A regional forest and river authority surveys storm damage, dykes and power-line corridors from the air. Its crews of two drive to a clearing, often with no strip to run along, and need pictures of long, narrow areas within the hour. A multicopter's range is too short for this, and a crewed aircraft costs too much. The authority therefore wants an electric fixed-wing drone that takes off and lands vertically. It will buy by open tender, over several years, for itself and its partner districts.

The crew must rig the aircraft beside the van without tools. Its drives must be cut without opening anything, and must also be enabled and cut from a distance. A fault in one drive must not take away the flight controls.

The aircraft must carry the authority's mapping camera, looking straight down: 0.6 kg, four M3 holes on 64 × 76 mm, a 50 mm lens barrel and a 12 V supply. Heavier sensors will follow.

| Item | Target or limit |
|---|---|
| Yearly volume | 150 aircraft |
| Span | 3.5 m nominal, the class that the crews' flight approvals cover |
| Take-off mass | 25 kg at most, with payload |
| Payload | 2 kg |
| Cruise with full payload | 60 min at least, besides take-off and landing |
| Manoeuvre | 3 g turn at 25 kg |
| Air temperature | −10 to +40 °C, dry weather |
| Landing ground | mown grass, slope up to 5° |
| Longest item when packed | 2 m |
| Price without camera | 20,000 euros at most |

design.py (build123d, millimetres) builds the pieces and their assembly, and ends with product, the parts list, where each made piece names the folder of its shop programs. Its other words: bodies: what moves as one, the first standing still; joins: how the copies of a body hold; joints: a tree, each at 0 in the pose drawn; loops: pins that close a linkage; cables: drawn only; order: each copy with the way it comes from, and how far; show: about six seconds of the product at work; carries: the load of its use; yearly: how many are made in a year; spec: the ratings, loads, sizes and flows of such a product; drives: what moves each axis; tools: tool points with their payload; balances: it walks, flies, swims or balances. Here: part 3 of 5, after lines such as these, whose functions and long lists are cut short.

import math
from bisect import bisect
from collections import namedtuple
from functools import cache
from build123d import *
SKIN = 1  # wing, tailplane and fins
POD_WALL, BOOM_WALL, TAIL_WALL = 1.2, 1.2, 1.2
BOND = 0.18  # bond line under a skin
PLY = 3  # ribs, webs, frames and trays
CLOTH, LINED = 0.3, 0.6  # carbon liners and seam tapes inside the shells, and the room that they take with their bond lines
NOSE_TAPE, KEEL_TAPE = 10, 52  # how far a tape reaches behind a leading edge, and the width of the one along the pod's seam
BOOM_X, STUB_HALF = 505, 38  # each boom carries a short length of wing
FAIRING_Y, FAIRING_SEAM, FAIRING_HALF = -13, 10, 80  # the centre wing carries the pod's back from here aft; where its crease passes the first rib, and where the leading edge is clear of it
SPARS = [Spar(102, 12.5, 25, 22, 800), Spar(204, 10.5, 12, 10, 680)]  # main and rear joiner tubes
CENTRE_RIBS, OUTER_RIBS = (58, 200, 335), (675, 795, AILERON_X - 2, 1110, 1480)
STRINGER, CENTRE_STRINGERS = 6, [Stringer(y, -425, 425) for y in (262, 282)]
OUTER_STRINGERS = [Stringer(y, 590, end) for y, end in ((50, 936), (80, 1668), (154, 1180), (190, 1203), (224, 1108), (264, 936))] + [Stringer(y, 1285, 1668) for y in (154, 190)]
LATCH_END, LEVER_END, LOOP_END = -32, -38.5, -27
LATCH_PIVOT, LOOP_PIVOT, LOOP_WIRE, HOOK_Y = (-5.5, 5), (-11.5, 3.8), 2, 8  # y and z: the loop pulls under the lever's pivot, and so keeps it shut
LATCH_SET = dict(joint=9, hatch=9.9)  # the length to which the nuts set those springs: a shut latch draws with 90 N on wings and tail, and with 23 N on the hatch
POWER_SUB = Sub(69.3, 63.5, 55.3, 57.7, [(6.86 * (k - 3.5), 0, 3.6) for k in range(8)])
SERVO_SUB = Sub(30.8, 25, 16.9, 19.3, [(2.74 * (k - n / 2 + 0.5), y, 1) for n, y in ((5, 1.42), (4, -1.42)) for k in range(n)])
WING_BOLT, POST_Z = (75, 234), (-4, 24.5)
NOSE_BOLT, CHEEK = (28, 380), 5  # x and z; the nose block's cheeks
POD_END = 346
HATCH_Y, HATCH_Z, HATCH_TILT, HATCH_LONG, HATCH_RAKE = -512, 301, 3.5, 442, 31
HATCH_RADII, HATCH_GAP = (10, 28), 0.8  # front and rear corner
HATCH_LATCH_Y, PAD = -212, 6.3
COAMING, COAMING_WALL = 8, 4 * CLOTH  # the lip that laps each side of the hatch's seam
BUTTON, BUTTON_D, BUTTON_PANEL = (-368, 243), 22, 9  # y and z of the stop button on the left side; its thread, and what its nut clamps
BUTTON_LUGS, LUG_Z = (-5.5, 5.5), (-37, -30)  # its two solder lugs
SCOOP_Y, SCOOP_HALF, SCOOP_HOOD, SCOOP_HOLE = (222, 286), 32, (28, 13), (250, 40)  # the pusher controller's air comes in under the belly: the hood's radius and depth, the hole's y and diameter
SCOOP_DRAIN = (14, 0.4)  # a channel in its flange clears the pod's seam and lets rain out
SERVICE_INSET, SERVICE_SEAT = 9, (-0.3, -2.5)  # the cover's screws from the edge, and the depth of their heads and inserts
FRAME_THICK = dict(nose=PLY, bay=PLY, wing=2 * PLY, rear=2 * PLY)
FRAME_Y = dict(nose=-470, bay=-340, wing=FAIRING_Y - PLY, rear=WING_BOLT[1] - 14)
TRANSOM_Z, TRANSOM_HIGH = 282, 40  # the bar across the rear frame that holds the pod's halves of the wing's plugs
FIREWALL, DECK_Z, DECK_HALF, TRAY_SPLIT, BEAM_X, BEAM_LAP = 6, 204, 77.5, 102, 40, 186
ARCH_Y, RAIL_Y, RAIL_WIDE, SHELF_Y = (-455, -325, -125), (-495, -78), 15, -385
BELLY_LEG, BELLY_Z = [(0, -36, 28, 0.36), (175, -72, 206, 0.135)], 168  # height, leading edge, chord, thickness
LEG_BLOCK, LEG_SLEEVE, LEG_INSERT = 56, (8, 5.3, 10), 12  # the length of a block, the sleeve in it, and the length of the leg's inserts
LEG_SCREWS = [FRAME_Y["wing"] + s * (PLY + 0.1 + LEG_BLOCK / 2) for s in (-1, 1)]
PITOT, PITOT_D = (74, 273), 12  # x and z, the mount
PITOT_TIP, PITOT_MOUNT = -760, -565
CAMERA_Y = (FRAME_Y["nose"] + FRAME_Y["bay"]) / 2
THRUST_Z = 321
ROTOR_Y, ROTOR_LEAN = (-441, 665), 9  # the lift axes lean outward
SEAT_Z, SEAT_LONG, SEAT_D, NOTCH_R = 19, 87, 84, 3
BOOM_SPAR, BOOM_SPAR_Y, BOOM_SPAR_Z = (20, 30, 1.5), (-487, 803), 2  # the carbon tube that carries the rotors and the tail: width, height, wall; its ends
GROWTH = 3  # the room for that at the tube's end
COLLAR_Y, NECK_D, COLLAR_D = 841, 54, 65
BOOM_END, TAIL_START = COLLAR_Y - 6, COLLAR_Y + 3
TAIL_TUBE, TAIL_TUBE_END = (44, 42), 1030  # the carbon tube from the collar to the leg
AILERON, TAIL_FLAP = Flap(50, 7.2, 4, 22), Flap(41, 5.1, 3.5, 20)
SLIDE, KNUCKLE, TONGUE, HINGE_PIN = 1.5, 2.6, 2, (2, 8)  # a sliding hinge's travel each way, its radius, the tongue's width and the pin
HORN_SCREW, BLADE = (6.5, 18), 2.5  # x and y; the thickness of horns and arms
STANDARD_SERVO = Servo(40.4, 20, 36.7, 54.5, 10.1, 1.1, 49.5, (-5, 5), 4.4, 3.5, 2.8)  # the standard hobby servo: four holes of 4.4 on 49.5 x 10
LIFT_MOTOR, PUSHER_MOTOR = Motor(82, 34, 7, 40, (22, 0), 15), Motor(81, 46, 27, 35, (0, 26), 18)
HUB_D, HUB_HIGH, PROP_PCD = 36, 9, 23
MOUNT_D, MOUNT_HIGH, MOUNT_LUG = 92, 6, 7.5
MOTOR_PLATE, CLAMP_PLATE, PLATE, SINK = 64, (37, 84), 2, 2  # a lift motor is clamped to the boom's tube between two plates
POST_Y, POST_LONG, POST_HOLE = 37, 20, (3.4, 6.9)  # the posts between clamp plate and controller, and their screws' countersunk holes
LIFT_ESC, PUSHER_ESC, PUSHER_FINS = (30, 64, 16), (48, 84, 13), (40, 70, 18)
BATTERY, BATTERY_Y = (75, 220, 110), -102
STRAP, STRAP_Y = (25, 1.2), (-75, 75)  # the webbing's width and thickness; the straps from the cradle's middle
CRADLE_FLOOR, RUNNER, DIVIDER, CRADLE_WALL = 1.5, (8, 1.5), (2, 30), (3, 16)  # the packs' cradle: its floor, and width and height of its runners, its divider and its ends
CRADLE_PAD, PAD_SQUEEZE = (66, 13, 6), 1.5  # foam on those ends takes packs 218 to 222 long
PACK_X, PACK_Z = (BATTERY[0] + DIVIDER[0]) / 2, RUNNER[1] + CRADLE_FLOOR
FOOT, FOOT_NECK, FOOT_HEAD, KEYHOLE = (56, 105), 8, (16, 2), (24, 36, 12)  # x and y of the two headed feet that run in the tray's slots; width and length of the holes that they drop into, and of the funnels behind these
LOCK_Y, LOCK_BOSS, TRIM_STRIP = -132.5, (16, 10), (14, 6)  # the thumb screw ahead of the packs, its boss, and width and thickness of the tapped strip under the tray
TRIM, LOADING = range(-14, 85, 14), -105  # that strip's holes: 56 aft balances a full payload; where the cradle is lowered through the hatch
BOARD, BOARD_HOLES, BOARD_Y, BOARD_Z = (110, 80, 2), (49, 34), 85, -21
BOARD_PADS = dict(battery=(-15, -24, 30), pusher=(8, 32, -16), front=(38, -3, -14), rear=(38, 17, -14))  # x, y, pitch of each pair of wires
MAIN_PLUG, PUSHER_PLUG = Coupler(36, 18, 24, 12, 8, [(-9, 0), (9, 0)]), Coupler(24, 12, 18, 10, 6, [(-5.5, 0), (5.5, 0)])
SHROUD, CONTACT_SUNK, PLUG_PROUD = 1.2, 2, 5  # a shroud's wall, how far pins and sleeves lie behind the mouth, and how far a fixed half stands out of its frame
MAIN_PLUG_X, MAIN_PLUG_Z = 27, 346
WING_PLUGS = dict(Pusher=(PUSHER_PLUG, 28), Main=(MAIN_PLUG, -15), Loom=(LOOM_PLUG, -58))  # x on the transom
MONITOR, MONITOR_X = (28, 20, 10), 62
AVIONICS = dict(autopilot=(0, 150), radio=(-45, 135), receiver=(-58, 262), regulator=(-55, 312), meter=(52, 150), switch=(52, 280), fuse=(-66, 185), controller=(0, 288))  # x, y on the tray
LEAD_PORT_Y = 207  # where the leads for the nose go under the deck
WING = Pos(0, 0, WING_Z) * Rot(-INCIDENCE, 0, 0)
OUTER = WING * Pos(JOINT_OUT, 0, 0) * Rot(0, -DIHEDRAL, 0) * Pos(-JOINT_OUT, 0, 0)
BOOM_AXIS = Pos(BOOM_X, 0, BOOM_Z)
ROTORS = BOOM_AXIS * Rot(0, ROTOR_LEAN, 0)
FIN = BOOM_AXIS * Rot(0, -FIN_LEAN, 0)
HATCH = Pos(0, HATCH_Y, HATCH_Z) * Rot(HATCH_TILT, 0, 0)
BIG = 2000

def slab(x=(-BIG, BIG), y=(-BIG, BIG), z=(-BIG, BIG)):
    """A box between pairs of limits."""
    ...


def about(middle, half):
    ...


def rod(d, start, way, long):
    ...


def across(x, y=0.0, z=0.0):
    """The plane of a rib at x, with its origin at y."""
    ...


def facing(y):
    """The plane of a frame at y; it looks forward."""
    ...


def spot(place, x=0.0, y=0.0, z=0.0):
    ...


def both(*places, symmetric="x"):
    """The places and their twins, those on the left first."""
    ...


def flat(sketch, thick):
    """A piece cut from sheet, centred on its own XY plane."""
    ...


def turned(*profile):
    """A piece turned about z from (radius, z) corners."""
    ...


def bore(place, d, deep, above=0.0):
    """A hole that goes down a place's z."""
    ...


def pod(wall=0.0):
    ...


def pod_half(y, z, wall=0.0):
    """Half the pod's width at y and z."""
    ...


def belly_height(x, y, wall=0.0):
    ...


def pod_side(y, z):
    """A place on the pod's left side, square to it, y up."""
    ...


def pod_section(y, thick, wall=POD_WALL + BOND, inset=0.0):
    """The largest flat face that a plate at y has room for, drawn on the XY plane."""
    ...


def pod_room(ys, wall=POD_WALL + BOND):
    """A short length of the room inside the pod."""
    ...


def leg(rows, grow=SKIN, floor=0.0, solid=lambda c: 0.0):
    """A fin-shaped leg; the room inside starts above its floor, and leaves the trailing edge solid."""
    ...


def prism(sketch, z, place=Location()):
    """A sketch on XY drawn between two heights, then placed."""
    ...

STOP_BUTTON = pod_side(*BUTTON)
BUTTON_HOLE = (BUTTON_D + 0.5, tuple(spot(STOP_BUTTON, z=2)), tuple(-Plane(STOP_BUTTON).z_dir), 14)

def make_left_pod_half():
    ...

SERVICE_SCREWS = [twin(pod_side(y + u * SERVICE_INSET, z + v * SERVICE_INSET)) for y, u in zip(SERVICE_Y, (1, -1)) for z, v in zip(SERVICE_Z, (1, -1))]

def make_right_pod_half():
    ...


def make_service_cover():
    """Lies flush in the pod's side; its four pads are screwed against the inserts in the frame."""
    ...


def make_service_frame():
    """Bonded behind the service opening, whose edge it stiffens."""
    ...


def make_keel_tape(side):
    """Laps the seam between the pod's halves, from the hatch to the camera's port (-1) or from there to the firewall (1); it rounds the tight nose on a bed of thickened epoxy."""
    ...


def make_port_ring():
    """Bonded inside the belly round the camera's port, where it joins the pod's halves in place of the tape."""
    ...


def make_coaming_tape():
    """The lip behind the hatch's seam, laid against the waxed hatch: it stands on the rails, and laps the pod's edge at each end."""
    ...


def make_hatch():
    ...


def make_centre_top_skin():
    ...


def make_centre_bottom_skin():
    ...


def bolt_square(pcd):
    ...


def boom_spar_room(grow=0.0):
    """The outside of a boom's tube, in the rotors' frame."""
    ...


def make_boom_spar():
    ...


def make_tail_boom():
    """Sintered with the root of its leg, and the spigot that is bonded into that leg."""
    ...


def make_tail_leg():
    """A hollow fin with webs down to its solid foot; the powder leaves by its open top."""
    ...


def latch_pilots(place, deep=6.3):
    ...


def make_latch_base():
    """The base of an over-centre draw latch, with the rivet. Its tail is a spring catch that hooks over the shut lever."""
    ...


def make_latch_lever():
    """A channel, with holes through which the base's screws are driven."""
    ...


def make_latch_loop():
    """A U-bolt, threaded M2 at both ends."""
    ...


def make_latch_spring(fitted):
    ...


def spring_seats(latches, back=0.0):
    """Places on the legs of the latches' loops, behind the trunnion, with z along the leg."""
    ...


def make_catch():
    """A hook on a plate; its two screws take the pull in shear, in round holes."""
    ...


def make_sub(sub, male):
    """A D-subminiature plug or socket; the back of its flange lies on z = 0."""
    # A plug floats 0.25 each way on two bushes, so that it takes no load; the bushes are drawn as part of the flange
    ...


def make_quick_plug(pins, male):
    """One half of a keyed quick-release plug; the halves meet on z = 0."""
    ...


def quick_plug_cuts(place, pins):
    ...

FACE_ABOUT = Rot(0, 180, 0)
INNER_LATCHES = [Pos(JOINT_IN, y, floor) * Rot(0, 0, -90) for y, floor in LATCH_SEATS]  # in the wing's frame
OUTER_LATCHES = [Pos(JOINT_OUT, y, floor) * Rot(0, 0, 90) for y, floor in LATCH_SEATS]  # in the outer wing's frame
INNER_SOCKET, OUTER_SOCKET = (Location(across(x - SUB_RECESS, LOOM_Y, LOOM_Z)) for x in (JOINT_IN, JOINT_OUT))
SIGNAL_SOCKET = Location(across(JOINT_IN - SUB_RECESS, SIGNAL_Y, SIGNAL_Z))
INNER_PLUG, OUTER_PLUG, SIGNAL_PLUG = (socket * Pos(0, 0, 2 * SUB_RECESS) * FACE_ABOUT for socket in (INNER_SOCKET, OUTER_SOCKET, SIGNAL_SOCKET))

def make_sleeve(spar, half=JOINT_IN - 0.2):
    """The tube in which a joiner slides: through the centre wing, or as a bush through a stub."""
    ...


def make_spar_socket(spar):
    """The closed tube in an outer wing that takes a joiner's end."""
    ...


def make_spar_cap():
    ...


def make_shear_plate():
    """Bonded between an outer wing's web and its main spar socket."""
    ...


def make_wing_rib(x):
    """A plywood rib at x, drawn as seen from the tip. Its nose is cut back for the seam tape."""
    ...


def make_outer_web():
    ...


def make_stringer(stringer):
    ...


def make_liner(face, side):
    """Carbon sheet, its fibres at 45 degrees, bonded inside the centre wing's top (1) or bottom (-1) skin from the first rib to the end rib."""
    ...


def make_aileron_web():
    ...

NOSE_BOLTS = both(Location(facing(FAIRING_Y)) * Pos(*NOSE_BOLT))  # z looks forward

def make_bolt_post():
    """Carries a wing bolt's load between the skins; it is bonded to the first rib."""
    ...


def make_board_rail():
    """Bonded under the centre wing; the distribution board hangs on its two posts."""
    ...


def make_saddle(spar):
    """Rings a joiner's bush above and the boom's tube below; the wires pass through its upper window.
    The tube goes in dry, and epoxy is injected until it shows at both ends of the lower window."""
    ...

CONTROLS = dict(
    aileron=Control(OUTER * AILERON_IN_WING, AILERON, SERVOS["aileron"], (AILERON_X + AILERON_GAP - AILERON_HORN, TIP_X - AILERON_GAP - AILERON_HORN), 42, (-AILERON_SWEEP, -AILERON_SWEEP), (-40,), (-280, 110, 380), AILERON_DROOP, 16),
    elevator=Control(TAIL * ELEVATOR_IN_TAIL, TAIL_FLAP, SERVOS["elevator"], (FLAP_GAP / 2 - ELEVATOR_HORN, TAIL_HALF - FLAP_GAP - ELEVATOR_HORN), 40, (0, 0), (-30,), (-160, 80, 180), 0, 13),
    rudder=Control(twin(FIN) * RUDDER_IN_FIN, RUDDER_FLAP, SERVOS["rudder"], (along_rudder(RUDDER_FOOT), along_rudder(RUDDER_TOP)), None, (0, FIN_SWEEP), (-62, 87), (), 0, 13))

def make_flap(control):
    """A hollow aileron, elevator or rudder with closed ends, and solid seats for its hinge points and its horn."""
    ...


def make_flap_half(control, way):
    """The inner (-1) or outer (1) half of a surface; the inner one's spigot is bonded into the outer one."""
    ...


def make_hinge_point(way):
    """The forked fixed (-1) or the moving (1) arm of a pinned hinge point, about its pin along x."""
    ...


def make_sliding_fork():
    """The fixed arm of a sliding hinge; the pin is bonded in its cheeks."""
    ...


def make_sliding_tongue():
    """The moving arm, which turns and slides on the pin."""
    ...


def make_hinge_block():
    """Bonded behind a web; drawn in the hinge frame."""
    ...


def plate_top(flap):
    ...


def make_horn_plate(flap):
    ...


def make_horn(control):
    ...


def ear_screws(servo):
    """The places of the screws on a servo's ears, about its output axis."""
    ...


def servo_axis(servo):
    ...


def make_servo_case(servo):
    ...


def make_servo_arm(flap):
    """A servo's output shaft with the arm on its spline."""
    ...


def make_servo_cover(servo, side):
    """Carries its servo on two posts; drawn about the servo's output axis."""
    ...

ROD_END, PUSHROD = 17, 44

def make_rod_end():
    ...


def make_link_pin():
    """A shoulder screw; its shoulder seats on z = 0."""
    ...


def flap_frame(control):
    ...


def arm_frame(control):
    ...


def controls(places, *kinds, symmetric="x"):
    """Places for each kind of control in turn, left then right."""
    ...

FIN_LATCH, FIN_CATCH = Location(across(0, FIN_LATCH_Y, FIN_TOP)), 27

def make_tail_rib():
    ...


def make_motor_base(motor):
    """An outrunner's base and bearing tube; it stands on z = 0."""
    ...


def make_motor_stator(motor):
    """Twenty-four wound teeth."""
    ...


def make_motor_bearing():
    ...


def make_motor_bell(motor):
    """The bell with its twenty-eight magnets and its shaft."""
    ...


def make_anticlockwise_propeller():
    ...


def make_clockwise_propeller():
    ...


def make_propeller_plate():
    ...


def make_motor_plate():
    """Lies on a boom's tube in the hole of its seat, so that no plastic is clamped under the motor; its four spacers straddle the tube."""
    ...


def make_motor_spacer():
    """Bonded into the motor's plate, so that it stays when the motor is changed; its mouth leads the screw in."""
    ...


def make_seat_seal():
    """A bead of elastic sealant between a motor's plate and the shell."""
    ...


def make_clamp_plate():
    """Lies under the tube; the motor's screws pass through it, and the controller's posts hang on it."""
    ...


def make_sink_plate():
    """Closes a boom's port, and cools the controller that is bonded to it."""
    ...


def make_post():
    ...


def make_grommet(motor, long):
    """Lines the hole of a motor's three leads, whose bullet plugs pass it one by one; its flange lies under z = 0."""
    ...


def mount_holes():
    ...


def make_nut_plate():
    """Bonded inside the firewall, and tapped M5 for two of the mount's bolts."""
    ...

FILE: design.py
SEATS = both(*(ROTORS * Pos(0, y, SEAT_Z) for y in ROTOR_Y), symmetric="y")  # left front, left rear, right front, right rear
CLAMP_TOP = -PLATE - BOOM_SPAR[1]  # under a seat
POST_FOOT = CLAMP_TOP - PLATE - POST_LONG
MOUNT = Pos(0, POD_END, THRUST_Z) * Rot(-90, 0, 0)  # z looks aft, y down
PUSHER = MOUNT * Pos(0, 0, MOUNT_HIGH)
OVER = Rot(180, 0, 0)


# ---------------------------------------------------------------- tail boom collars, about z from the joint

COLLAR = BOOM_AXIS * Pos(0, COLLAR_Y, 0) * Rot(-90, 0, 0)
BUSH = ROTORS * BOOM_AXIS.inverse() * COLLAR  # leans with the boom's tube
COLLAR_THREAD, PILOT_D, COLLAR_BORE, PILOT_LONG, BONDED = 60, 47, TAIL_TUBE[0] + 0.2, 26, 30
SOCKET_D, SLEEVE_D = (NECK_D - 2 * wall - 0.3 for wall in (BOOM_WALL, TAIL_WALL))  # the ends that are bonded into boom and tail boom
COLLAR_NECK, COLLAR_FLANGE = BOOM_END + BOND - COLLAR_Y, TAIL_START - BOND - COLLAR_Y
THREAD_ROOM = 0.08  # the ring's thread is cut so much larger, for the anodising that keeps it from galling on the socket's
O_RING = (57, 1.8)
FLANGE_LEAD, FLANGE_ROUND = (1.2, 20), 0.3  # length and angle of the flange's lead-in for that O-ring (ISO 3601-2), and the radius of its edges
RING_GROOVE, RING_LAND = 2, (58, 0.8)  # width of the O-ring's groove; bore and length of the land behind it, which keeps the O-ring off the lead-in
GROOVE_Z = COLLAR_FLANGE - RING_LAND[1] - RING_GROOVE / 2
GROOVE_ENDS = about(GROOVE_Z, RING_GROOVE / 2)
COLLAR_KEY, RING_HALF, FLANGE_D = (0, 26.4), 5.5, 57.5
BUSH_D, BUSH_ENDS, COLLAR_PLUG, TAIL_PINS = 48.5, (-66, -27.5), -3, 4  # the bush on the boom's tube, and the face of the tail's socket


def socket_profile():
    (end, step), neck = BUSH_ENDS, COLLAR_NECK
    outside = [(COLLAR_THREAD / 2 - 0.7, 0), (COLLAR_THREAD / 2, -0.7), (COLLAR_THREAD / 2, neck), (SOCKET_D / 2, neck), (SOCKET_D / 2, end + 0.4), (SOCKET_D / 2 - 0.4, end)]
    return outside, [(PILOT_D / 2 + 0.5, 0), (PILOT_D / 2, -0.5), (PILOT_D / 2, step), (BUSH_D / 2, step), (BUSH_D / 2, end)]


def spigot_profile():
    flange, pilot, (long, angle) = COLLAR_FLANGE, PILOT_D / 2 - 0.04, FLANGE_LEAD
    lead_in = [(FLANGE_D / 2 - long * math.tan(math.radians(angle)), flange), (FLANGE_D / 2, flange - long)]
    outside = [(SLEEVE_D / 2 - 0.4, flange + BONDED), (SLEEVE_D / 2, flange + BONDED - 0.4), (SLEEVE_D / 2, flange), *lead_in, (FLANGE_D / 2, 0), (pilot, 0), (pilot, 0.5 - PILOT_LONG), (pilot - 0.5, -PILOT_LONG)]
    return outside, [(SLEEVE_D / 2 - 1.3, flange + BONDED), (SLEEVE_D / 2 - 1.3, flange + 3), (COLLAR_BORE / 2, flange + 1), (COLLAR_BORE / 2, -PILOT_LONG)]


def ring_profile():
    r, lip, thread, land, (front, back) = COLLAR_D / 2, COLLAR_FLANGE, COLLAR_THREAD / 2, RING_LAND[0] / 2, GROOVE_ENDS
    outside = [(r - 0.7, -RING_HALF), (r, 0.7 - RING_HALF), (r, RING_HALF - 0.7), (r - 0.7, RING_HALF)]
    return outside, [(thread, -RING_HALF), (thread, front), (thread + 0.25, front), (thread + 0.25, back), (land, back), (land, lip), (NECK_D / 2 + 0.3, lip), (NECK_D / 2 + 0.3, RING_HALF)]


KEY_HOLES = dict(socket=(2.1, (*COLLAR_KEY, 0), (0, 0, -1), 4.2), spigot=(2.1, (*COLLAR_KEY, 0), (0, 0, 1), 2.2))


def collar_part(profile, hole=None):
    outside, inside = profile
    with BuildPart() as part:
        add(turned(*outside, *inside[::-1]))
        if hole:
            add(rod(*hole), mode=Mode.SUBTRACT)
    return part.part


def make_collar_socket():
    return collar_part(socket_profile(), KEY_HOLES["socket"])


def make_collar_spigot():
    with BuildPart() as spigot:
        add(collar_part(spigot_profile(), KEY_HOLES["spigot"]))
        lead_in = spigot.faces().filter_by(GeomType.CONE).sort_by(Axis.Z)[1]
        fillet(lead_in.edges().filter_by(GeomType.CIRCLE), FLANGE_ROUND)
    return spigot.part


def make_collar_ring():
    return collar_part(ring_profile())


def make_o_ring():
    """Squeezed between the spigot's flange and the ring's relief, so that the ring stays where it is set."""
    inside, cord = O_RING
    with BuildPart() as ring:
        Torus((inside + cord) / 2, cord / 2)
    return ring.part


def make_collar_bush():
    """Carries the collar's socket on a boom's tube, and holds the tail's socket where a finger reaches it.
    It is potted round the tube's waxed end, so that it slides there without play."""
    (end, step), r, spar_end = BUSH_ENDS, BUSH_D / 2 - 0.15, BOOM_SPAR_Y[1] + GROWTH - COLLAR_Y
    with BuildPart() as room:
        add(rod(2 * r - 3, (0, 0, end), (0, 0, 1), step - end - 1.6))
        add(slab(about(0, BOOM_SPAR[0] / 2 + 1.7), z=(end, spar_end + 1.5)), mode=Mode.SUBTRACT)
    with BuildPart() as bush:
        add(turned((0, end), (r, end), (r, step - 0.6), (r - 0.5, step - 0.1), (0, step - 0.1)))
        add(slab(about(0, 1.7 * TAIL_PINS + 2.8), about(0, 4.5), (step - 1, COLLAR_PLUG)))
        add([room.part, Pos(0, 0, GROWTH) * COLLAR.inverse() * BOOM_AXIS * boom_spar_room(0.15), slab(about(0, 1.7 * TAIL_PINS), about(0, 2.2), (step - 3, COLLAR_PLUG))], mode=Mode.SUBTRACT)
        add(quick_plug_cuts(Pos(0, 0, COLLAR_PLUG), TAIL_PINS), mode=Mode.SUBTRACT)
    return bush.part


# ---------------------------------------------------------------- inside the pod

DECK_UNDER = DECK_Z - PLY
FIREWALL_Y = POD_END - FIREWALL / 2
OPENINGS = dict(nose=(48, 62, 340), bay=(DECK_HALF + 0.5, 88, 340), wing=(DECK_HALF + 0.5, 87, 330), rear=(DECK_HALF + 0.5, 84, 336))  # half width at the deck and above, top


def hatch_line(y, z=0.0):
    """The height at y of a plane that lies z above the hatch's lower edge."""
    return HATCH_Z + (y - HATCH_Y) * math.tan(math.radians(HATCH_TILT)) + z

def make_frame(name):
    """A plywood frame; the trays lie on its sill."""
    y, thick, (sill, half, top) = FRAME_Y[name], FRAME_THICK[name], OPENINGS[name]
    square = [(sill, DECK_Z - 1), (sill + 5, DECK_Z + 4), (half, DECK_Z + 26), (half, top)]  # passes swollen packs
    side = [(sill, DECK_UNDER), *(square if name == "wing" else [(sill, DECK_Z + 8), (half, DECK_Z + 40), (half, top - 25), (half - 22, top)])]
    with BuildSketch() as opening:
        Polygon(*side, *((-x, z) for x, z in side[::-1]), align=None)
        fillet(opening.vertices().filter_by(lambda v: v.Y > DECK_Z), 10)
        if name == "rear":
            with Locations((0, TRANSOM_Z)):
                Rectangle(BIG, TRANSOM_HIGH, mode=Mode.SUBTRACT)
    cap = dict(nose=hatch_line(y - PLY / 2, -PLY - HATCH_GAP / 2 - 0.05), bay=hatch_line(y - PLY / 2, -PLY - HATCH_GAP / 2 - 0.05), wing=BIG / 2, rear=spot(WING, 0, y + PLY, POST_Z[0] - 0.5).Z)[name]
    with BuildSketch() as frame:
        add(pod_section(y, thick))
        with Locations((0, cap)):
            Rectangle(BIG, BIG, align=(Align.CENTER, Align.MAX), mode=Mode.INTERSECT)
        with Locations((0, belly_height(KEEL_TAPE / 2, y - thick / 2, POD_WALL + LINED + 0.1))):
            Rectangle(BIG, BIG, align=(Align.CENTER, Align.MIN), mode=Mode.INTERSECT)
        add(opening.sketch, mode=Mode.SUBTRACT)
        if name == "nose":
            with Locations(PITOT):
                Circle(5.1, mode=Mode.SUBTRACT)
        else:
            with Locations([(x, BEAM_LAP) for x in (BEAM_X, -BEAM_X)]):
                Rectangle(PLY + 0.2, 30, align=(Align.CENTER, Align.MIN), mode=Mode.SUBTRACT)
            with Locations((0, BEAM_LAP + 3)):
                SlotOverall(44, 10, mode=Mode.SUBTRACT)
        if name == "wing":
            with Locations([(x, NOSE_BOLT[1]) for x in about(0, NOSE_BOLT[0])]):
                Circle(2.7, mode=Mode.SUBTRACT)
            with Locations([(x, MAIN_PLUG_Z) for x in about(0, MAIN_PLUG_X)]):
                Rectangle(MAIN_PLUG.wide + 0.3, MAIN_PLUG.high + 0.3, mode=Mode.SUBTRACT)
            with Locations([(x, DECK_UNDER) for x in about(0, FOOT[0])]):
                Rectangle(FOOT_HEAD[0] + 2, 2 * (FOOT_HEAD[1] + 1), mode=Mode.SUBTRACT)
        if name == "rear":
            for coupler, x in WING_PLUGS.values():
                with Locations((x, TRANSOM_Z)):
                    Rectangle(coupler.wide + 0.3, coupler.high + 0.3, mode=Mode.SUBTRACT)
    return flat(frame.sketch, thick)


def make_firewall():
    with BuildSketch() as wall:
        add(pod_section(FIREWALL_Y, FIREWALL))
        with Locations((0, THRUST_Z)):
            Circle(9, mode=Mode.SUBTRACT)
            with Locations(mount_holes()):
                Circle(2.7, mode=Mode.SUBTRACT)
            with Locations((0, -PUSHER_MOTOR.leads[1])):
                Circle(PUSHER_MOTOR.hole / 2, mode=Mode.SUBTRACT)
        with Locations((0, DECK_Z + 32)):
            with GridLocations(0, 16, 1, 3):
                SlotOverall(90, 8, mode=Mode.SUBTRACT)
        with Locations((0, DECK_UNDER - 10)):
            SlotOverall(64, 16, mode=Mode.SUBTRACT)  # the scoop's air leaves here, behind the controller's fins
    return flat(wall.sketch, FIREWALL)


def make_deck_beam():
    """One of two beams under the trays, halved into the frames."""
    ends = (FRAME_Y["bay"] - 12, POD_END - FIREWALL - 0.1)
    ys = [ends[0] + (ends[1] - ends[0]) * k / 24 for k in range(25)]
    points = [(y, belly_height(BEAM_X + PLY / 2, y, POD_WALL + BOND)) for y in ys]
    with BuildSketch() as beam:
        with BuildLine():
            Spline(*points)
            Polyline(points[-1], (ends[1], DECK_UNDER), (ends[0], DECK_UNDER), points[0])
        make_face()
        for name in ("bay", "wing", "rear"):
            with Locations((FRAME_Y[name], BEAM_LAP)):
                Rectangle(FRAME_THICK[name] + 0.2, 40, align=(Align.CENTER, Align.MAX), mode=Mode.SUBTRACT)
        with Locations([(y, BEAM_LAP) for y in (-280, -205, 95, 170)]):
            SlotOverall(55, 12, mode=Mode.SUBTRACT)
    return flat(beam.sketch, PLY)


TRIM_HOLES = [BATTERY_Y + LOCK_Y + step for step in TRIM]
PAD_Y = BATTERY[1] / 2 - PAD_SQUEEZE  # the face of a cradle's pad when it is free
CAMERA_SCREWS = [(x, CAMERA_Y + y) for x in (-32, 32) for y in (-38, 38)]


def make_payload_tray():
    ys, sill = (FRAME_Y["nose"] - 9, FRAME_Y["bay"] - 0.1), OPENINGS["nose"][0] - 0.5
    with BuildSketch() as tray:
        Polygon((sill, ys[0]), (sill, ys[0] + 14), (70, ys[0] + 60), (70, ys[1]), (-70, ys[1]), (-70, ys[0] + 60), (-sill, ys[0] + 14), (-sill, ys[0]), align=None)
        with Locations((0, CAMERA_Y)):
            Circle(26, mode=Mode.SUBTRACT)
        with Locations(CAMERA_SCREWS):
            Circle(1.6, mode=Mode.SUBTRACT)
    return flat(tray.sketch, PLY)


def make_battery_tray():
    """The cradle's feet drop into its two wide keyholes, under the hatch, and are led aft into their slots."""
    keyhole, end, (wide, long, funnel) = BATTERY_Y + LOADING + FOOT[1], BATTERY_Y + TRIM[-1] + FOOT[1] + 2, KEYHOLE
    side = [(wide / 2, -long / 2), (wide / 2, long / 2), (FOOT_NECK / 2, long / 2 + funnel)]
    with BuildSketch() as tray:
        with Locations((0, FRAME_Y["bay"])):
            Rectangle(2 * DECK_HALF, TRAY_SPLIT - FRAME_Y["bay"], align=(Align.CENTER, Align.MIN))
        with Locations([(0, y) for y in (-295, *LEG_SCREWS)]):
            RectangleRounded(50, 44, 10, mode=Mode.SUBTRACT)
        with Locations([(x, keyhole) for x in about(0, FOOT[0])]):
            Polygon(*side, *((-x, y) for x, y in side[::-1]), align=None, mode=Mode.SUBTRACT)
        with Locations([(x, (keyhole + end) / 2) for x in about(0, FOOT[0])]):
            SlotCenterToCenter(end - keyhole, FOOT_NECK + 0.6, rotation=90, mode=Mode.SUBTRACT)
        with Locations([(0, y) for y in TRIM_HOLES]):
            Circle(2.75, mode=Mode.SUBTRACT)
    return flat(tray.sketch, PLY)


def make_trim_strip():
    """Bonded under the battery tray, and tapped M5 for the cradle's thumb screw."""
    wide, thick = TRIM_STRIP
    with BuildSketch() as strip:
        with Locations((0, (TRIM_HOLES[0] + TRIM_HOLES[-1]) / 2)):
            SlotCenterToCenter(TRIM_HOLES[-1] - TRIM_HOLES[0], wide, rotation=90)
        with Locations([(0, y) for y in TRIM_HOLES]):
            Circle(2.5, mode=Mode.SUBTRACT)
    return flat(strip.sketch, thick)


def make_battery_cradle():
    """A sled, into which the packs are strapped on the bench. Two headed feet hold its rear down, and a thumb screw sets it where it balances the aircraft."""
    half, inside, (wall, high), (boss, boss_high) = PACK_X + BATTERY[0] / 2, PAD_Y + CRADLE_PAD[2], CRADLE_WALL, LOCK_BOSS
    neck, head, under, end = FOOT_NECK / 2, FOOT_HEAD[0] / 2, -PLY - 0.3, inside + wall + 4
    with BuildPart() as cradle:
        with BuildSketch(Plane.XY.offset(RUNNER[1])):
            RectangleRounded(2 * half, 2 * end, 4)
            with Locations([(s * x, 0) for x in about(BEAM_X, 20) for s in (1, -1)]):
                RectangleRounded(20, 100, 8, mode=Mode.SUBTRACT)
        extrude(amount=CRADLE_FLOOR)
        with BuildSketch():  # runners over the deck beams, broken for the straps
            with GridLocations(2 * BEAM_X, 0, 2, 1):
                Rectangle(RUNNER[0], 2 * end)
            with GridLocations(2 * FOOT[0], 0, 2, 1):
                with Locations((0, FOOT[1] + 3)):
                    RectangleRounded(2 * head + 4, 2 * head + 8, 4)
            with Locations([(0, y) for y in STRAP_Y]):
                Rectangle(2 * half, STRAP[0] + 2, mode=Mode.SUBTRACT)
        extrude(amount=RUNNER[1])
        add(slab(about(0, DIVIDER[0] / 2), about(0, inside), (PACK_Z, PACK_Z + DIVIDER[1])))
        for way in (1, -1):
            add(slab(about(0, half), (way * inside, way * (inside + wall)), (PACK_Z, high)))
            with BuildSketch([across(x - 1) for x in (*about(0, FOOT[0]), *about(0, FOOT[0] / 3))]):
                Polygon((way * (inside + wall), PACK_Z), (way * end, PACK_Z), (way * (inside + wall), high), align=None)
            extrude(amount=2, dir=(1, 0, 0))
        with BuildSketch():
            with Locations((0, LOCK_Y)):
                Circle(boss / 2)
                Rectangle(boss, -LOCK_Y - inside, align=(Align.CENTER, Align.MIN))
                Circle(2.75, mode=Mode.SUBTRACT)
        extrude(amount=boss_high)
        add([Pos(x, FOOT[1], 0) * turned((0, 0), (neck, 0), (neck, under), (head - 1.5, under), (head, under - 0.7), (head, under - FOOT_HEAD[1]), (0, under - FOOT_HEAD[1])) for x in about(0, FOOT[0])])
    return cradle.part


def make_cradle_pad():
    with BuildSketch() as pad:
        RectangleRounded(*CRADLE_PAD[:2], 2)
    return flat(pad.sketch, CRADLE_PAD[2])


def make_avionics_tray():
    with BuildSketch() as tray:
        with Locations((0, TRAY_SPLIT + 0.1)):
            Rectangle(2 * DECK_HALF, POD_END - FIREWALL - TRAY_SPLIT - 0.2, align=(Align.CENTER, Align.MIN))
        with Locations((0, LEAD_PORT_Y)):
            SlotOverall(56, 20, mode=Mode.SUBTRACT)
        with Locations(AVIONICS["controller"]):
            Rectangle(PUSHER_FINS[0] + 0.6, PUSHER_FINS[1] + 0.6, mode=Mode.SUBTRACT)
    return flat(tray.sketch, PLY)


def rail_edge(y):
    """How far out the pod's wall lets a hatch rail reach at y."""
    return pod_half(y, hatch_line(y, -HATCH_GAP / 2), POD_WALL + BOND)


def on_hatch(y):
    return (y - HATCH_Y) / math.cos(math.radians(HATCH_TILT))


def make_hatch_rail():
    """Stiffens the hatch's opening; the arches' pegs drop into it."""
    ys = [RAIL_Y[0] + (RAIL_Y[1] - RAIL_Y[0]) * k / 20 for k in range(21)]
    outer, inner = ([(rail_edge(y) - inset, on_hatch(y)) for y in ys] for inset in (0, RAIL_WIDE))
    with BuildSketch() as rail:
        with BuildLine():
            Spline(*outer)
            Spline(*inner)
            Line(outer[0], inner[0])
            Line(outer[-1], inner[-1])
        make_face()
        with Locations([(rail_edge(y) - RAIL_WIDE / 2, on_hatch(y)) for y in ARCH_Y]):
            Rectangle(5.5, PLY + 1.2, mode=Mode.SUBTRACT)
    return flat(rail.sketch, PLY)


def make_hatch_arch(y):
    foot, peg = hatch_line(y + PLY / 2, -HATCH_GAP / 2), rail_edge(y) - RAIL_WIDE / 2
    lip = pod_half(y - PLY / 2, foot + COAMING + 1, POD_WALL + COAMING_WALL + 0.6)
    with BuildSketch() as arch:
        add(pod_section(y, PLY, SKIN + BOND))
        add(pod_section(y, PLY, SKIN + BOND, RAIL_WIDE - 1), mode=Mode.SUBTRACT)
        with Locations((0, foot)):
            Rectangle(BIG, BIG, align=(Align.CENTER, Align.MIN), mode=Mode.INTERSECT)
        with Locations([(s * (lip + 5), foot) for s in (1, -1)]):
            Rectangle(10, 2 * (COAMING + 1), mode=Mode.SUBTRACT)
        with Locations([(x, foot) for x in (peg, -peg)]):
            Rectangle(5, 4, align=(Align.CENTER, Align.MAX))
    return flat(arch.sketch, PLY)


def make_shelf():
    """Lies across the hatch rails and carries the satellite receiver."""
    with BuildSketch() as shelf:
        RectangleRounded(2 * round(rail_edge(SHELF_Y) - 7), 50, 8)
        Circle(34)
    return flat(shelf.sketch, PLY)


HATCH_LATCH = pod_side(HATCH_LATCH_Y, hatch_line(HATCH_LATCH_Y)) * Pos(0, 0, PAD)


def latch_pad(ys):
    """A flat seat for the hatch's latch or catch, bonded on the curved shell."""
    def shell(y):
        at = spot(HATCH_LATCH, 0, y, -PAD)
        return y, -PAD + 0.12 - (at.X - pod_half(at.Y, at.Z))

    under = [shell(ys[0] + (ys[1] - ys[0]) * k / 4) for k in range(5)]
    with BuildPart() as pad:
        with BuildSketch(across(0)):
            with BuildLine():
                Spline(*under)
                Polyline(under[-1], (ys[1], 0), (ys[0], 0), under[0])
            make_face()
        extrude(amount=5.5, both=True)
        add(latch_pilots(Location(), 2 * PAD), mode=Mode.SUBTRACT)
    return pad.part


def make_latch_pad():
    return latch_pad((LATCH_END, -2))


def make_catch_pad():
    return latch_pad((2, 25))


def make_button_pad():
    """Bonded inside the pod; gives the stop button's nut a flat seat."""
    with BuildPart() as pad:
        add(STOP_BUTTON.inverse() * pod(POD_WALL + 0.1) & rod(BUTTON_D + 14, (0, 0, -BUTTON_PANEL), (0, 0, 1), BUTTON_PANEL))
        Cylinder(BUTTON_HOLE[0] / 2, 4 * BUTTON_PANEL, mode=Mode.SUBTRACT)
    return pad.part


def scoop_form(grow, land=0.0):
    """The belly, with the spheroid whose rear half is the scoop's hood; land carries it on past the scoop's edges."""
    (front, rear), (r, deep), (half, high) = SCOOP_Y, SCOOP_HOOD, SCOOP_DRAIN
    ys = (front - 4 * land, rear + land)
    belly = lambda out: pod_room([ys[0] - 2 + (ys[1] - ys[0] + 4) * k / 8 for k in range(9)], -out)
    with BuildPart() as form:
        with BuildSketch(Plane.XY.offset(belly_height(0, front) + r - deep)):
            with Locations((0, front)):
                Ellipse(r + grow, rear - front + grow)
            split(bisect_by=Plane.YZ)
        revolve(axis=Axis((0, 0, belly_height(0, front) + r - deep), (0, 1, 0)))
        add([belly(BOND + grow), belly(BOND + grow + high) & slab(about(0, half + grow))])
        add(slab(about(0, SCOOP_HALF + land), ys, (0, DECK_UNDER - 15 - grow)), mode=Mode.INTERSECT)
    return form.part


def make_scoop():
    """Bonded under the belly, its mouth forward."""
    with BuildPart() as scoop:
        add(scoop_form(POD_WALL))
        add(scoop_form(0, 1), mode=Mode.SUBTRACT)
    return scoop.part


WING_BOLTS = both(WING * Pos(*WING_BOLT))


def make_wing_beam():
    """Carries the wing's rear bolts across the pod, behind the rear frame."""
    ys = (FRAME_Y["rear"] + FRAME_THICK["rear"] / 2 + 0.1, WING_BOLT[1] + 9)
    with BuildPart() as beam:
        add(pod_room(ys) & WING * slab(z=(POST_Z[0] - 19, POST_Z[0])))
        add([bore(place * Pos(0, 0, POST_Z[0]), 6, 13, 1) for place in WING_BOLTS], mode=Mode.SUBTRACT)
    return beam.part


LEG_TOP = BELLY_Z + POD_WALL + LINED
LEG_BOLTS = [Pos(0, y, LEG_TOP) for y in LEG_SCREWS]
LEG_GRIP = LEG_SLEEVE[2]


def make_belly_leg():
    """A hollow fin whose shoulder sits on the belly. Its two bosses pass through the skin, and the bolts clamp their inserts against the sleeves in the blocks."""
    seat = BELLY_Z - 0.1  # the formed halves, eased for draft, stand that much proud at the keel
    with BuildPart() as room:
        add(leg(BELLY_LEG, -0.8, 5, lambda c: 0.135 * c) & slab(z=(0, seat - 4)))
        add([place * slab(y=about(0, 6.75), z=(-LEG_INSERT - 8, 0)) for place in LEG_BOLTS], mode=Mode.SUBTRACT)
    with BuildPart() as fin_leg:
        add(leg(BELLY_LEG) & slab(z=(-1, seat)))
        add([bore(place, 13.4, 5) for place in LEG_BOLTS])
        add(room.part, mode=Mode.SUBTRACT)
        add([*(bore(place, 6, LEG_INSERT + 4) for place in LEG_BOLTS), *(bore(Pos(0, y, seat), 10, 5) for y in (FRAME_Y["wing"], 70))], mode=Mode.SUBTRACT)
    return fin_leg.part


def make_leg_block():
    """One of two that are bonded to the keel's tape, the deck beams and the wing frame; each takes one of the leg's bolts."""
    with BuildPart() as block:
        with BuildSketch(Plane.XZ):
            add(pod_section(FRAME_Y["wing"], 2 * LEG_BLOCK, POD_WALL + LINED))
            with Locations((0, LEG_TOP + LEG_GRIP)):
                Rectangle(2 * BEAM_X - PLY - 0.2, 30, align=(Align.CENTER, Align.MAX), mode=Mode.INTERSECT)
        extrude(amount=LEG_BLOCK / 2, both=True)
        add(rod(LEG_SLEEVE[0] + 0.2, (0, 0, BELLY_Z), (0, 0, 1), 20), mode=Mode.SUBTRACT)
    return block.part


PITOT_FRAME = Pos(PITOT[0], PITOT_MOUNT, PITOT[1]) * Rot(90, 0, 0)  # z looks forward
PITOT_BACK, PITOT_THREAD = PITOT_MOUNT - FRAME_Y["nose"] + PLY / 2, 7


def pitot_mount_profile():
    r = PITOT_D / 2
    return [(r - 1.2, 0), (r, -2.5), (r, PITOT_BACK), (5, PITOT_BACK), (5, PITOT_BACK - 5.5), (4.5, PITOT_BACK - 6)], [(PITOT_THREAD / 2, 0), (PITOT_THREAD / 2, -12), (3, -12), (3, PITOT_BACK - 6)]


def make_pitot_mount():
    return collar_part(pitot_mount_profile())


def make_pitot_tube():
    """A pitot-static probe: one hole in its nose, two in its sides, and two nipples."""
    long, r = PITOT_MOUNT - PITOT_TIP, PITOT_THREAD / 2
    with BuildPart() as probe:
        add(turned((0, -10), (r, -10), (r, 0), (r + 0.7, 0), (r + 0.7, 4), (r, 5), (r, long - 18), (2, long - 8), (1.6, long), (0.8, long), (0.8, long - 15), (0, long - 15)))
        add([rod(2, (x, 0, -10), (0, 0, -1), 6) for x in (1.5, -1.5)])
        add(rod(1, (-r, 0, long - 45), (1, 0, 0), 2 * r), mode=Mode.SUBTRACT)
    return probe.part


# ---------------------------------------------------------------- electrics

BOARD_FRAME = WING * Pos(0, BOARD_Y, BOARD_Z) * FACE_ABOUT  # its parts hang down
BOARD_SCREWS = [(sx * BOARD_HOLES[0], sy * BOARD_HOLES[1]) for sx in (1, -1) for sy in (1, -1)]
FRAME_FACE = Location(facing(FAIRING_Y - FRAME_THICK["wing"]))  # z looks forward
PACK_JOINTS = both(FRAME_FACE * Pos(MAIN_PLUG_X, MAIN_PLUG_Z, PLUG_PROUD))
WING_JOINTS = {name: Location(facing(FRAME_Y["rear"] - FRAME_THICK["rear"] / 2)) * Pos(x, TRANSOM_Z, PLUG_PROUD) for name, (_, x) in WING_PLUGS.items()}
CRADLE = Pos(0, BATTERY_Y, DECK_Z)
CELL_MONITOR = FRAME_FACE * Pos(MONITOR_X, MAIN_PLUG_Z, 0)
SHELF = HATCH * Pos(0, on_hatch(SHELF_Y), (PLY - HATCH_GAP) / 2)
SENSOR = Pos(52, CAMERA_Y + 48, DECK_Z)
DAMPER = 5


def on_tray(name, z=0.0):
    return Pos(*AVIONICS[name], DECK_Z + z)


def pad_place(name, pole, s=1):
    """Where the plus (1) or minus (-1) wire of one side is soldered to the distribution board, in the board's frame."""
    x, y, pitch = BOARD_PADS[name]
    return -s * (x + pole * pitch / 2), y


def make_distribution_board():
    with BuildPart() as board:
        with BuildSketch():
            RectangleRounded(*BOARD[:2], 4)
            with Locations(BOARD_SCREWS):
                Circle(1.6, mode=Mode.SUBTRACT)
        extrude(amount=BOARD[2])
    return board.part


def make_cased_unit(size, fins=0, radius=2):
    """A bought box that stands on z = 0, with cooling fins along y if it has any."""
    with BuildPart() as unit:
        Box(*size, align=(Align.CENTER, Align.CENTER, Align.MIN))
        fillet(unit.edges().filter_by(Axis.Z), radius)
        if fins:
            with Locations((0, 0, size[2])):
                with GridLocations((size[0] - 4) / fins, 0, fins, 1):
                    Box(2, size[1], 8, mode=Mode.SUBTRACT)
    return unit.part


def make_pusher_controller():
    """Its fins hang under z = 0, through the tray, in the scoop's air."""
    with BuildPart() as controller:
        add(make_cased_unit(PUSHER_ESC))
        add(slab(about(0, PUSHER_FINS[0] / 2), about(0, PUSHER_FINS[1] / 2), (-PUSHER_FINS[2], 0)))
        with Locations((0, 0, -PLY)):
            with GridLocations(PUSHER_FINS[0] / 9.4, 0, 9, 1):
                Box(2.8, PUSHER_FINS[1], PUSHER_FINS[2], align=(Align.CENTER, Align.CENTER, Align.MAX), mode=Mode.SUBTRACT)
    return controller.part


def make_stop_button():
    """A panel push button; its head bears on z = 0."""
    r = BUTTON_D / 2
    with BuildPart() as button:
        add(turned((0, LUG_Z[1]), (r - 1, LUG_Z[1]), (r - 1, -16), (r, -16), (r, 0), (r + 1.5, 0), (r + 1.5, 1.4), (r + 0.7, 2.2), (r - 2.2, 2.2), (r - 2.2, 0), (r - 2.5, 0), (r - 2.5, 2.2), (r - 2.8, 2.5), (0, 2.5)))
        add([slab(about(x, 0.25), about(0, 1.4), LUG_Z) for x in BUTTON_LUGS])
    return button.part


def make_battery():
    with BuildPart() as pack:
        Box(*BATTERY, align=(Align.CENTER, Align.CENTER, Align.MIN))
        fillet(pack.edges().filter_by(Axis.Y), 3)
    return pack.part


def make_battery_strap():
    """Hook-and-loop webbing round both packs and their cradle's floor."""
    wide, high, t = 2 * PACK_X + BATTERY[0], BATTERY[2] + CRADLE_FLOOR, STRAP[1]
    with BuildSketch() as strap:
        with Locations((0, RUNNER[1] + high / 2)):
            RectangleRounded(wide + 2 * t, high + 2 * t, t)
            Rectangle(wide, high, mode=Mode.SUBTRACT)
    return flat(strap.sketch, STRAP[0])


def make_carry_handle():
    """Webbing that is sewn across the two straps; it lies flat until it is lifted."""
    with BuildSketch() as handle:
        Rectangle(STRAP[0], STRAP_Y[1] - STRAP_Y[0] + STRAP[0])
    return flat(handle.sketch, STRAP[1])


def coupler_outline(coupler, inset=0.0):
    with BuildSketch() as outline:
        Rectangle(coupler.wide - 2 * inset, coupler.high - 2 * inset)
        chamfer(outline.vertices().group_by(Axis.Y)[-1], 2 - inset / 2)
    return outline.sketch


def make_coupler(coupler, male):
    """A keyed plug, whose pins lie sunk in a shroud, or its socket, whose sleeves lie sunk in a nose; the halves meet on z = 0."""
    nose = coupler.nose
    with BuildPart() as half:
        extrude(coupler_outline(coupler), -coupler.deep)
        if male:
            extrude(coupler_outline(coupler, SHROUD), -nose - 0.3, mode=Mode.SUBTRACT)
            add([rod(coupler.pin, (x, y, -CONTACT_SUNK), (0, 0, -1), nose) for x, y in coupler.contacts])
        else:
            extrude(coupler_outline(coupler, SHROUD), nose)
            add([bore(Pos(x, y, nose), coupler.pin + more, deep) for x, y in coupler.contacts for more, deep in ((0, nose - CONTACT_SUNK + 0.5), (0.6, CONTACT_SUNK))], mode=Mode.SUBTRACT)
    return half.part


def make_autopilot():
    with BuildPart() as pilot:
        add(make_cased_unit((42, 86, 16)))
        add(Pos(0, 0, 16) * make_cased_unit((38, 38, 17), radius=3))
        with Locations((0, 0, 16)):
            with GridLocations(18, 64, 2, 2):
                Box(14, 8, 8, mode=Mode.SUBTRACT)
    return pilot.part


def make_damping_pad():
    with BuildSketch() as pad:
        RectangleRounded(42, 86, 4)
    return flat(pad.sketch, DAMPER)


def make_radio():
    with BuildPart() as radio:
        add(make_cased_unit((36, 57, 13)))
        add(rod(8, (8, 28, 6.5), (0, 1, 0), 85))
    return radio.part


def make_satellite_receiver():
    return turned((0, 0), (32, 0), (34, 3), (34, 11), (28, 15), (0, 16))


def make_airspeed_sensor():
    with BuildPart() as sensor:
        add(make_cased_unit((20, 26, 12)))
        add([rod(2.2, (x, 0, 12), (0, 0, 1), 6) for x in (3, -3)])
    return sensor.part


def make_camera():
    """A mapping camera on its flange, lens down."""
    with BuildPart() as camera:
        with BuildSketch():
            RectangleRounded(76, 88, 5)
            with Locations([(x, y - CAMERA_Y) for x, y in CAMERA_SCREWS]):
                Circle(1.6, mode=Mode.SUBTRACT)
        extrude(amount=2.5)
        add(make_cased_unit((96, 62, 52), radius=8))
        add(turned((0, 0), (25, 0), (25, -12), (23, -13), (23, -23), (19, -23), (17, -20), (0, -21.5)))
    return camera.part


# ---------------------------------------------------------------- standard parts

def hexagon(flats, z):
    with BuildSketch() as outline:
        RegularPolygon(flats / 2, 6, major_radius=False)
    return prism(outline.sketch, z)


def screw(d, long, head, socket):
    """A machine screw; head lists (radius, z) from its bearing face up."""
    with BuildPart() as part:
        add(turned((0, -long), (0.38 * d, -long), (d / 2, 0.12 * d - long), *head, (0, head[-1][1])))
        add(hexagon(socket, (head[-1][1] - 0.35 * d, head[-1][1])), mode=Mode.SUBTRACT)
    return part.part


def make_cap_screw(d, long):
    """ISO 4762"""
    r = {3: 2.75, 4: 3.5, 5: 4.25}[d]
    return screw(d, long, [(d / 2, 0), (r, 0), (r, 0.9 * d), (r - 0.08 * d, d)], {3: 2.5, 4: 3, 5: 4}[d])


def make_button_screw(d, long):
    """ISO 7380"""
    r, high = 0.95 * d, 0.55 * d
    return screw(d, long, [(d / 2, 0), (r, 0), (r, 0.15 * high), (0.84 * r, 0.58 * high), (0.45 * r, high)], {3: 2, 4: 2.5}[d])


def make_countersunk_screw(d, long):
    """ISO 10642"""
    return screw(d, long, [(d / 2, -0.62 * d), (1.12 * d, 0)], {3: 2, 4: 2.5}[d])


def make_thumb_screw():
    """DIN 464, M5 x 20"""
    with BuildPart() as part:
        add(turned((0, -20), (2, -20), (2.5, -19.5), (2.5, 0), (5, 0), (5, 7.5), (9.5, 7.5), (10, 8), (10, 11), (9.5, 11.5), (0, 11.5)))
        with Locations((0, 0, 9.5)):
            with PolarLocations(10, 57):
                Box(0.6, 0.6, 4, rotation=(0, 0, 45), mode=Mode.SUBTRACT)
    return part.part


def make_tapping_screw(d, long):
    r, high = {2.2: (2.1, 1.83), 2.9: (2.75, 2.41), 3.5: (3.3, 2.9)}[d]
    with BuildPart() as part:
        add(turned((0, -long), (0.1 * d, -long), (d / 2, 0.8 * d - long), (d / 2, 0), (r, 0), (r, 0.58 * high), (0.66 * r, high), (0, high)))
        with Locations((0, 0, high)):
            Box(d, 0.2 * d, high, mode=Mode.SUBTRACT)
            Box(0.2 * d, d, high, mode=Mode.SUBTRACT)
    return part.part


def make_nut(d, flats, high, collar=0.0):
    with BuildPart() as nut:
        add(hexagon(flats, (0, high)))
        if collar:
            add(turned((0, high), (0.47 * flats, high), (0.4 * flats, high + collar), (0, high + collar)))
        Cylinder(d / 2, 40, mode=Mode.SUBTRACT)
    return nut.part


def make_ring(inside, outside, z):
    """A washer, a spacer, a tube or a heat-set insert."""
    return turned((inside / 2, z[0]), (outside / 2, z[0]), (outside / 2, z[1]), (inside / 2, z[1]))


def make_pin(d, z):
    """A dowel or a threaded rod."""
    edge = d / 10
    return turned((0, z[0]), (d / 2 - edge, z[0]), (d / 2, z[0] + edge), (d / 2, z[1] - edge), (d / 2 - edge, z[1]), (0, z[1]))


# ---------------------------------------------------------------- where the copies stand; the left ones come first

LATCHES = both(*(WING * p for p in INNER_LATCHES), *(OUTER * p for p in OUTER_LATCHES), FIN * FIN_LATCH, HATCH_LATCH)
SUBS = [(place, sub) for frame, sub in ((WING * INNER_SOCKET, POWER_SUB), (WING * INNER_PLUG, POWER_SUB), (OUTER * OUTER_SOCKET, SERVO_SUB), (OUTER * OUTER_PLUG, SERVO_SUB), (WING * SIGNAL_SOCKET, SERVO_SUB), (WING * SIGNAL_PLUG, SERVO_SUB))
        for place in both(frame)]
HATCH_LATCHES = (5, 11)
LATCH_KINDS = ["hatch" if n in HATCH_LATCHES else "joint" for n in range(len(LATCHES))]
MAIN_SPAR, REAR_SPAR = SPARS
AILERONS, ELEVATORS, RUDDERS = CONTROLS.values()


def ribs(frame, x):
    return both(frame * Location(across(x)), symmetric="z")


def webs(y):
    return both(OUTER * Location(facing(y)), symmetric="z")


def on_spar(spar, x=0.0):
    return WING * Location(across(x, spar.y, spar.z))


def flaps(*kinds, symmetric="x"):
    return controls(lambda c: [flap_frame(c)], *kinds, symmetric=symmetric)


def hinge_points(frame, which, *kinds):
    return controls(lambda c: [frame(c) * Pos(x, 0, 0) for x in getattr(c, which)], *kinds)


def servo_screws(*kinds):
    return controls(lambda c: [c.hinge * servo_axis(c.servo) * p for p in ear_screws(c.servo)], *kinds)


def latch_springs(kind):
    return spring_seats([place for place, other in zip(LATCHES, LATCH_KINDS) if other == kind])


def horn_screws(*kinds):
    return controls(lambda c: [flap_frame(c) * Pos(x, HORN_SCREW[1], plate_top(c.flap)) for x in about(0, HORN_SCREW[0])], *kinds)


def servos(kind):
    return controls(lambda c: [c.hinge * servo_axis(c.servo)], kind, symmetric="z")


def arms(kind):
    return controls(lambda c: [arm_frame(c)], kind, symmetric="y")


def on_seats(z, spots=((0, 0),), turn=Location()):
    return [seat * Pos(x, y, z) * turn for seat in SEATS for x, y in spots]


if __name__ == "__main__":
    posts = [(0, y) for y in about(0, POST_Y)]
    motor_bearing, washer, insert = make_motor_bearing(), make_ring(5.3, 10, (0, 1)), make_ring(5, 6, (-8, 0))
    latch, lever, loop, catch, cover_screw, small_screw = make_latch_base(), make_latch_lever(), make_latch_loop(), make_catch(), make_tapping_screw(2.2, 6.5), make_tapping_screw(2.9, 6.5)
    rib_a, rib_b, rib_c, rib_d, rib_e, rib_f, rib_g, rib_h = map(make_wing_rib, CENTRE_RIBS + OUTER_RIBS)
    bolt_post, board_rail, outer_web, aileron_web, tail_rib = make_bolt_post(), make_board_rail(), make_outer_web(), make_aileron_web(), make_tail_rib()
    stringer_a, stringer_b, stringer_c, stringer_d, stringer_e, stringer_f, stringer_g, stringer_h, stringer_i, stringer_j = map(make_stringer, OUTER_STRINGERS + CENTRE_STRINGERS)
    spar_cap, main_socket, rear_socket, main_bush, rear_bush = make_spar_cap(), *map(make_spar_socket, SPARS), *(make_sleeve(spar, STUB_HALF - 0.5) for spar in SPARS)
    main_saddle, rear_saddle = map(make_saddle, SPARS)
    power_socket, power_plug, servo_socket, servo_plug = (make_sub(sub, male) for sub in (POWER_SUB, SERVO_SUB) for male in (False, True))
    tail_socket, tail_plug, fin_socket, fin_plug = (make_quick_plug(pins, male) for pins in (TAIL_PINS, 3) for male in (False, True))

    inner_aileron, outer_aileron, inner_elevator, outer_elevator, rudder = *(make_flap_half(c, way) for c in (AILERONS, ELEVATORS) for way in (-1, 1)), make_flap(RUDDERS)
    fixed_point, moving_point, hinge_block = make_hinge_point(-1), make_hinge_point(1), make_hinge_block()
    sliding_fork, sliding_tongue, hinge_pin, aileron_ear_screw = make_sliding_fork(), make_sliding_tongue(), make_pin(HINGE_PIN[0], (0, HINGE_PIN[1])), make_tapping_screw(STANDARD_SERVO.screw, 9.5)
    latch_spring, hatch_spring, latch_nut = *map(make_latch_spring, LATCH_SET.values()), make_nut(LOOP_WIRE, 4, 1.6, 0.6)
    aileron_case, elevator_case, rudder_case = (make_servo_case(c.servo) for c in CONTROLS.values())
    aileron_arm, elevator_arm, rudder_arm = (make_servo_arm(c.flap) for c in CONTROLS.values())
    left_tail_cover, right_tail_cover = (make_servo_cover(ELEVATORS.servo, side) for side in (1, -1))  # a fin takes the cover of the other side's elevator
    aileron_servo, *tail_servos = (c.hinge * servo_axis(c.servo) for c in CONTROLS.values())
    aileron_horn, elevator_horn, rudder_horn = map(make_horn, CONTROLS.values())
    aileron_plate, tail_plate = make_horn_plate(AILERON), make_horn_plate(TAIL_FLAP)
    aileron_screw, tail_screw = (make_tapping_screw(2.2, c.screw) for c in (AILERONS, RUDDERS))
    ear_screw, rod_end, link_pin, link_nut, lock_nut, link_rod = make_tapping_screw(2.2, 9.5), make_rod_end(), make_link_pin(), make_nut(2, 4, 1.6, 0.6), make_nut(2, 4, 1.6), make_pin(2, (-PUSHROD, 0))
    lift_base, lift_stator, lift_bell = make_motor_base(LIFT_MOTOR), make_motor_stator(LIFT_MOTOR), make_motor_bell(LIFT_MOTOR)
    motor_plate, sink_plate, post, controller, prop_plate = make_motor_plate(), make_sink_plate(), make_post(), make_cased_unit(LIFT_ESC), make_propeller_plate()
    boom_spar, clamp_plate, spacer, seal, nut_plate = make_boom_spar(), make_clamp_plate(), make_motor_spacer(), make_seat_seal(), make_nut_plate()
    motor_screw, prop_screw, post_screw, sink_screw, sunk_screw = make_button_screw(4, 40), make_cap_screw(3, 16), make_countersunk_screw(3, 8), make_button_screw(3, 8), make_countersunk_screw(4, 12)
    nose_bolt, firewall_bolt, wing_bolt, leg_bolt = (make_cap_screw(5, long) for long in (14, 20, 40, 25))
    leg_insert, leg_sleeve, service_insert, service_screw = make_ring(5, 6, (-LEG_INSERT, 0)), make_ring(LEG_SLEEVE[1], LEG_SLEEVE[0], (0, LEG_GRIP)), make_ring(3, 4, (-5, 0)), make_button_screw(3, 8)
    leg_block, shear_plate, o_ring, board_screw = make_leg_block(), make_shear_plate(), make_o_ring(), make_tapping_screw(2.9, 9.5)
    camera_screw, camera_nut, grommet = make_cap_screw(3, 10), make_nut(3, 5.5, 2.4), make_grommet(LIFT_MOTOR, PLATE)
    clockwise, anticlockwise, pusher_bearing = make_clockwise_propeller(), make_anticlockwise_propeller(), make_motor_bearing()
    tail_boom_shell, socket, spigot, ring, bush, key, dowel = make_tail_boom(), make_collar_socket(), make_collar_spigot(), make_collar_ring(), make_collar_bush(), make_pin(2, (0, 6)), make_pin(4, (0, 20))
    tail_leg_shell, tail_tube = make_tail_leg(), make_ring(*TAIL_TUBE[::-1], (-PILOT_LONG, TAIL_TUBE_END - COLLAR_Y))
    beam, rail, latch_seat, catch_seat, battery, strap = make_deck_beam(), make_hatch_rail(), make_latch_pad(), make_catch_pad(), make_battery(), make_battery_strap()
    pack_socket, pack_plug, cradle_pad = make_coupler(MAIN_PLUG, False), make_coupler(MAIN_PLUG, True), make_cradle_pad()
    deck, hub_top, lift_screws = Pos(0, 0, DECK_Z - PLY / 2), PUSHER_MOTOR.high + HUB_HIGH, bolt_square(LIFT_MOTOR.pcd)
    mount_bolts = [MOUNT * Pos(x, y, MOUNT_HIGH) for x, y in mount_holes()]
    washers = [*(p * Pos(0, 0, FRAME_THICK["wing"]) for p in NOSE_BOLTS), *mount_bolts, *(p * Pos(0, 0, POST_Z[1]) for p in WING_BOLTS), *(p * Pos(0, 0, LEG_GRIP) for p in LEG_BOLTS)]

    assembly = Compound(children=[
        Location() * make_left_pod_half(),  # Left pod half-1
        Location() * make_right_pod_half(),  # Right pod half-1
        Location() * make_service_frame(),  # Service frame-1
        Location() * make_service_cover(),  # Service cover-1
        *[place * Pos(0, 0, SERVICE_SEAT[1]) * service_insert for place in SERVICE_SCREWS],  # Service insert
        *[place * Pos(0, 0, SERVICE_SEAT[0]) * service_screw for place in SERVICE_SCREWS],  # Service screw
        Location() * make_keel_tape(-1),  # Chin tape-1
        Location() * make_keel_tape(1),  # Keel tape-1
        Location() * make_port_ring(),  # Port ring-1
        Location() * make_coaming_tape(),  # Coaming tape-1
        Location() * make_scoop(),  # Scoop-1
        Location(facing(FRAME_Y["nose"])) * make_frame("nose"),  # Nose frame-1
        Location(facing(FRAME_Y["bay"])) * make_frame("bay"),  # Bay frame-1
        Location(facing(FRAME_Y["wing"])) * make_frame("wing"),  # Wing frame-1
        Location(facing(FRAME_Y["rear"])) * make_frame("rear"),  # Rear frame-1
        Location(facing(FIREWALL_Y)) * make_firewall(),  # Firewall-1
        *[place * beam for place in ribs(Location(), BEAM_X)],  # Deck beam
        deck * make_payload_tray(),  # Payload tray-1
        deck * make_battery_tray(),  # Battery tray-1
        Pos(0, 0, DECK_UNDER - TRIM_STRIP[1] / 2) * make_trim_strip(),  # Trim strip-1
        deck * make_avionics_tray(),  # Avionics tray-1
        *[place * rail for place in both(HATCH * Pos(0, 0, -(HATCH_GAP + PLY) / 2), symmetric="z")],  # Hatch rail
        SHELF * make_shelf(),  # Shelf-1
        Location() * make_wing_beam(),  # Wing beam-1
        Location() * make_belly_leg(),  # Belly leg-1
        *[Pos(0, y, 0) * leg_block for y in LEG_SCREWS],  # Leg block
        *[place * leg_sleeve for place in LEG_BOLTS],  # Leg sleeve
        HATCH * make_hatch(),  # Hatch-1
        Location(facing(ARCH_Y[0])) * make_hatch_arch(ARCH_Y[0]),  # Nose arch-1
        Location(facing(ARCH_Y[1])) * make_hatch_arch(ARCH_Y[1]),  # Front arch-1
        Location(facing(ARCH_Y[2])) * make_hatch_arch(ARCH_Y[2]),  # Rear arch-1
        *[place * latch_seat for place in both(HATCH_LATCH)],  # Latch pad
        *[place * catch_seat for place in both(HATCH_LATCH)],  # Catch pad
        PITOT_FRAME * make_pitot_mount(),  # Pitot mount-1
        PITOT_FRAME * make_pitot_tube(),  # Pitot tube-1

        WING * make_centre_top_skin(),  # Centre top skin-1
        WING * make_centre_bottom_skin(),  # Centre bottom skin-1
        WING * make_liner(1, 1),  # Left top liner-1
        WING * make_liner(1, -1),  # Right top liner-1
        WING * make_liner(-1, 1),  # Left bottom liner-1
        WING * make_liner(-1, -1),  # Right bottom liner-1
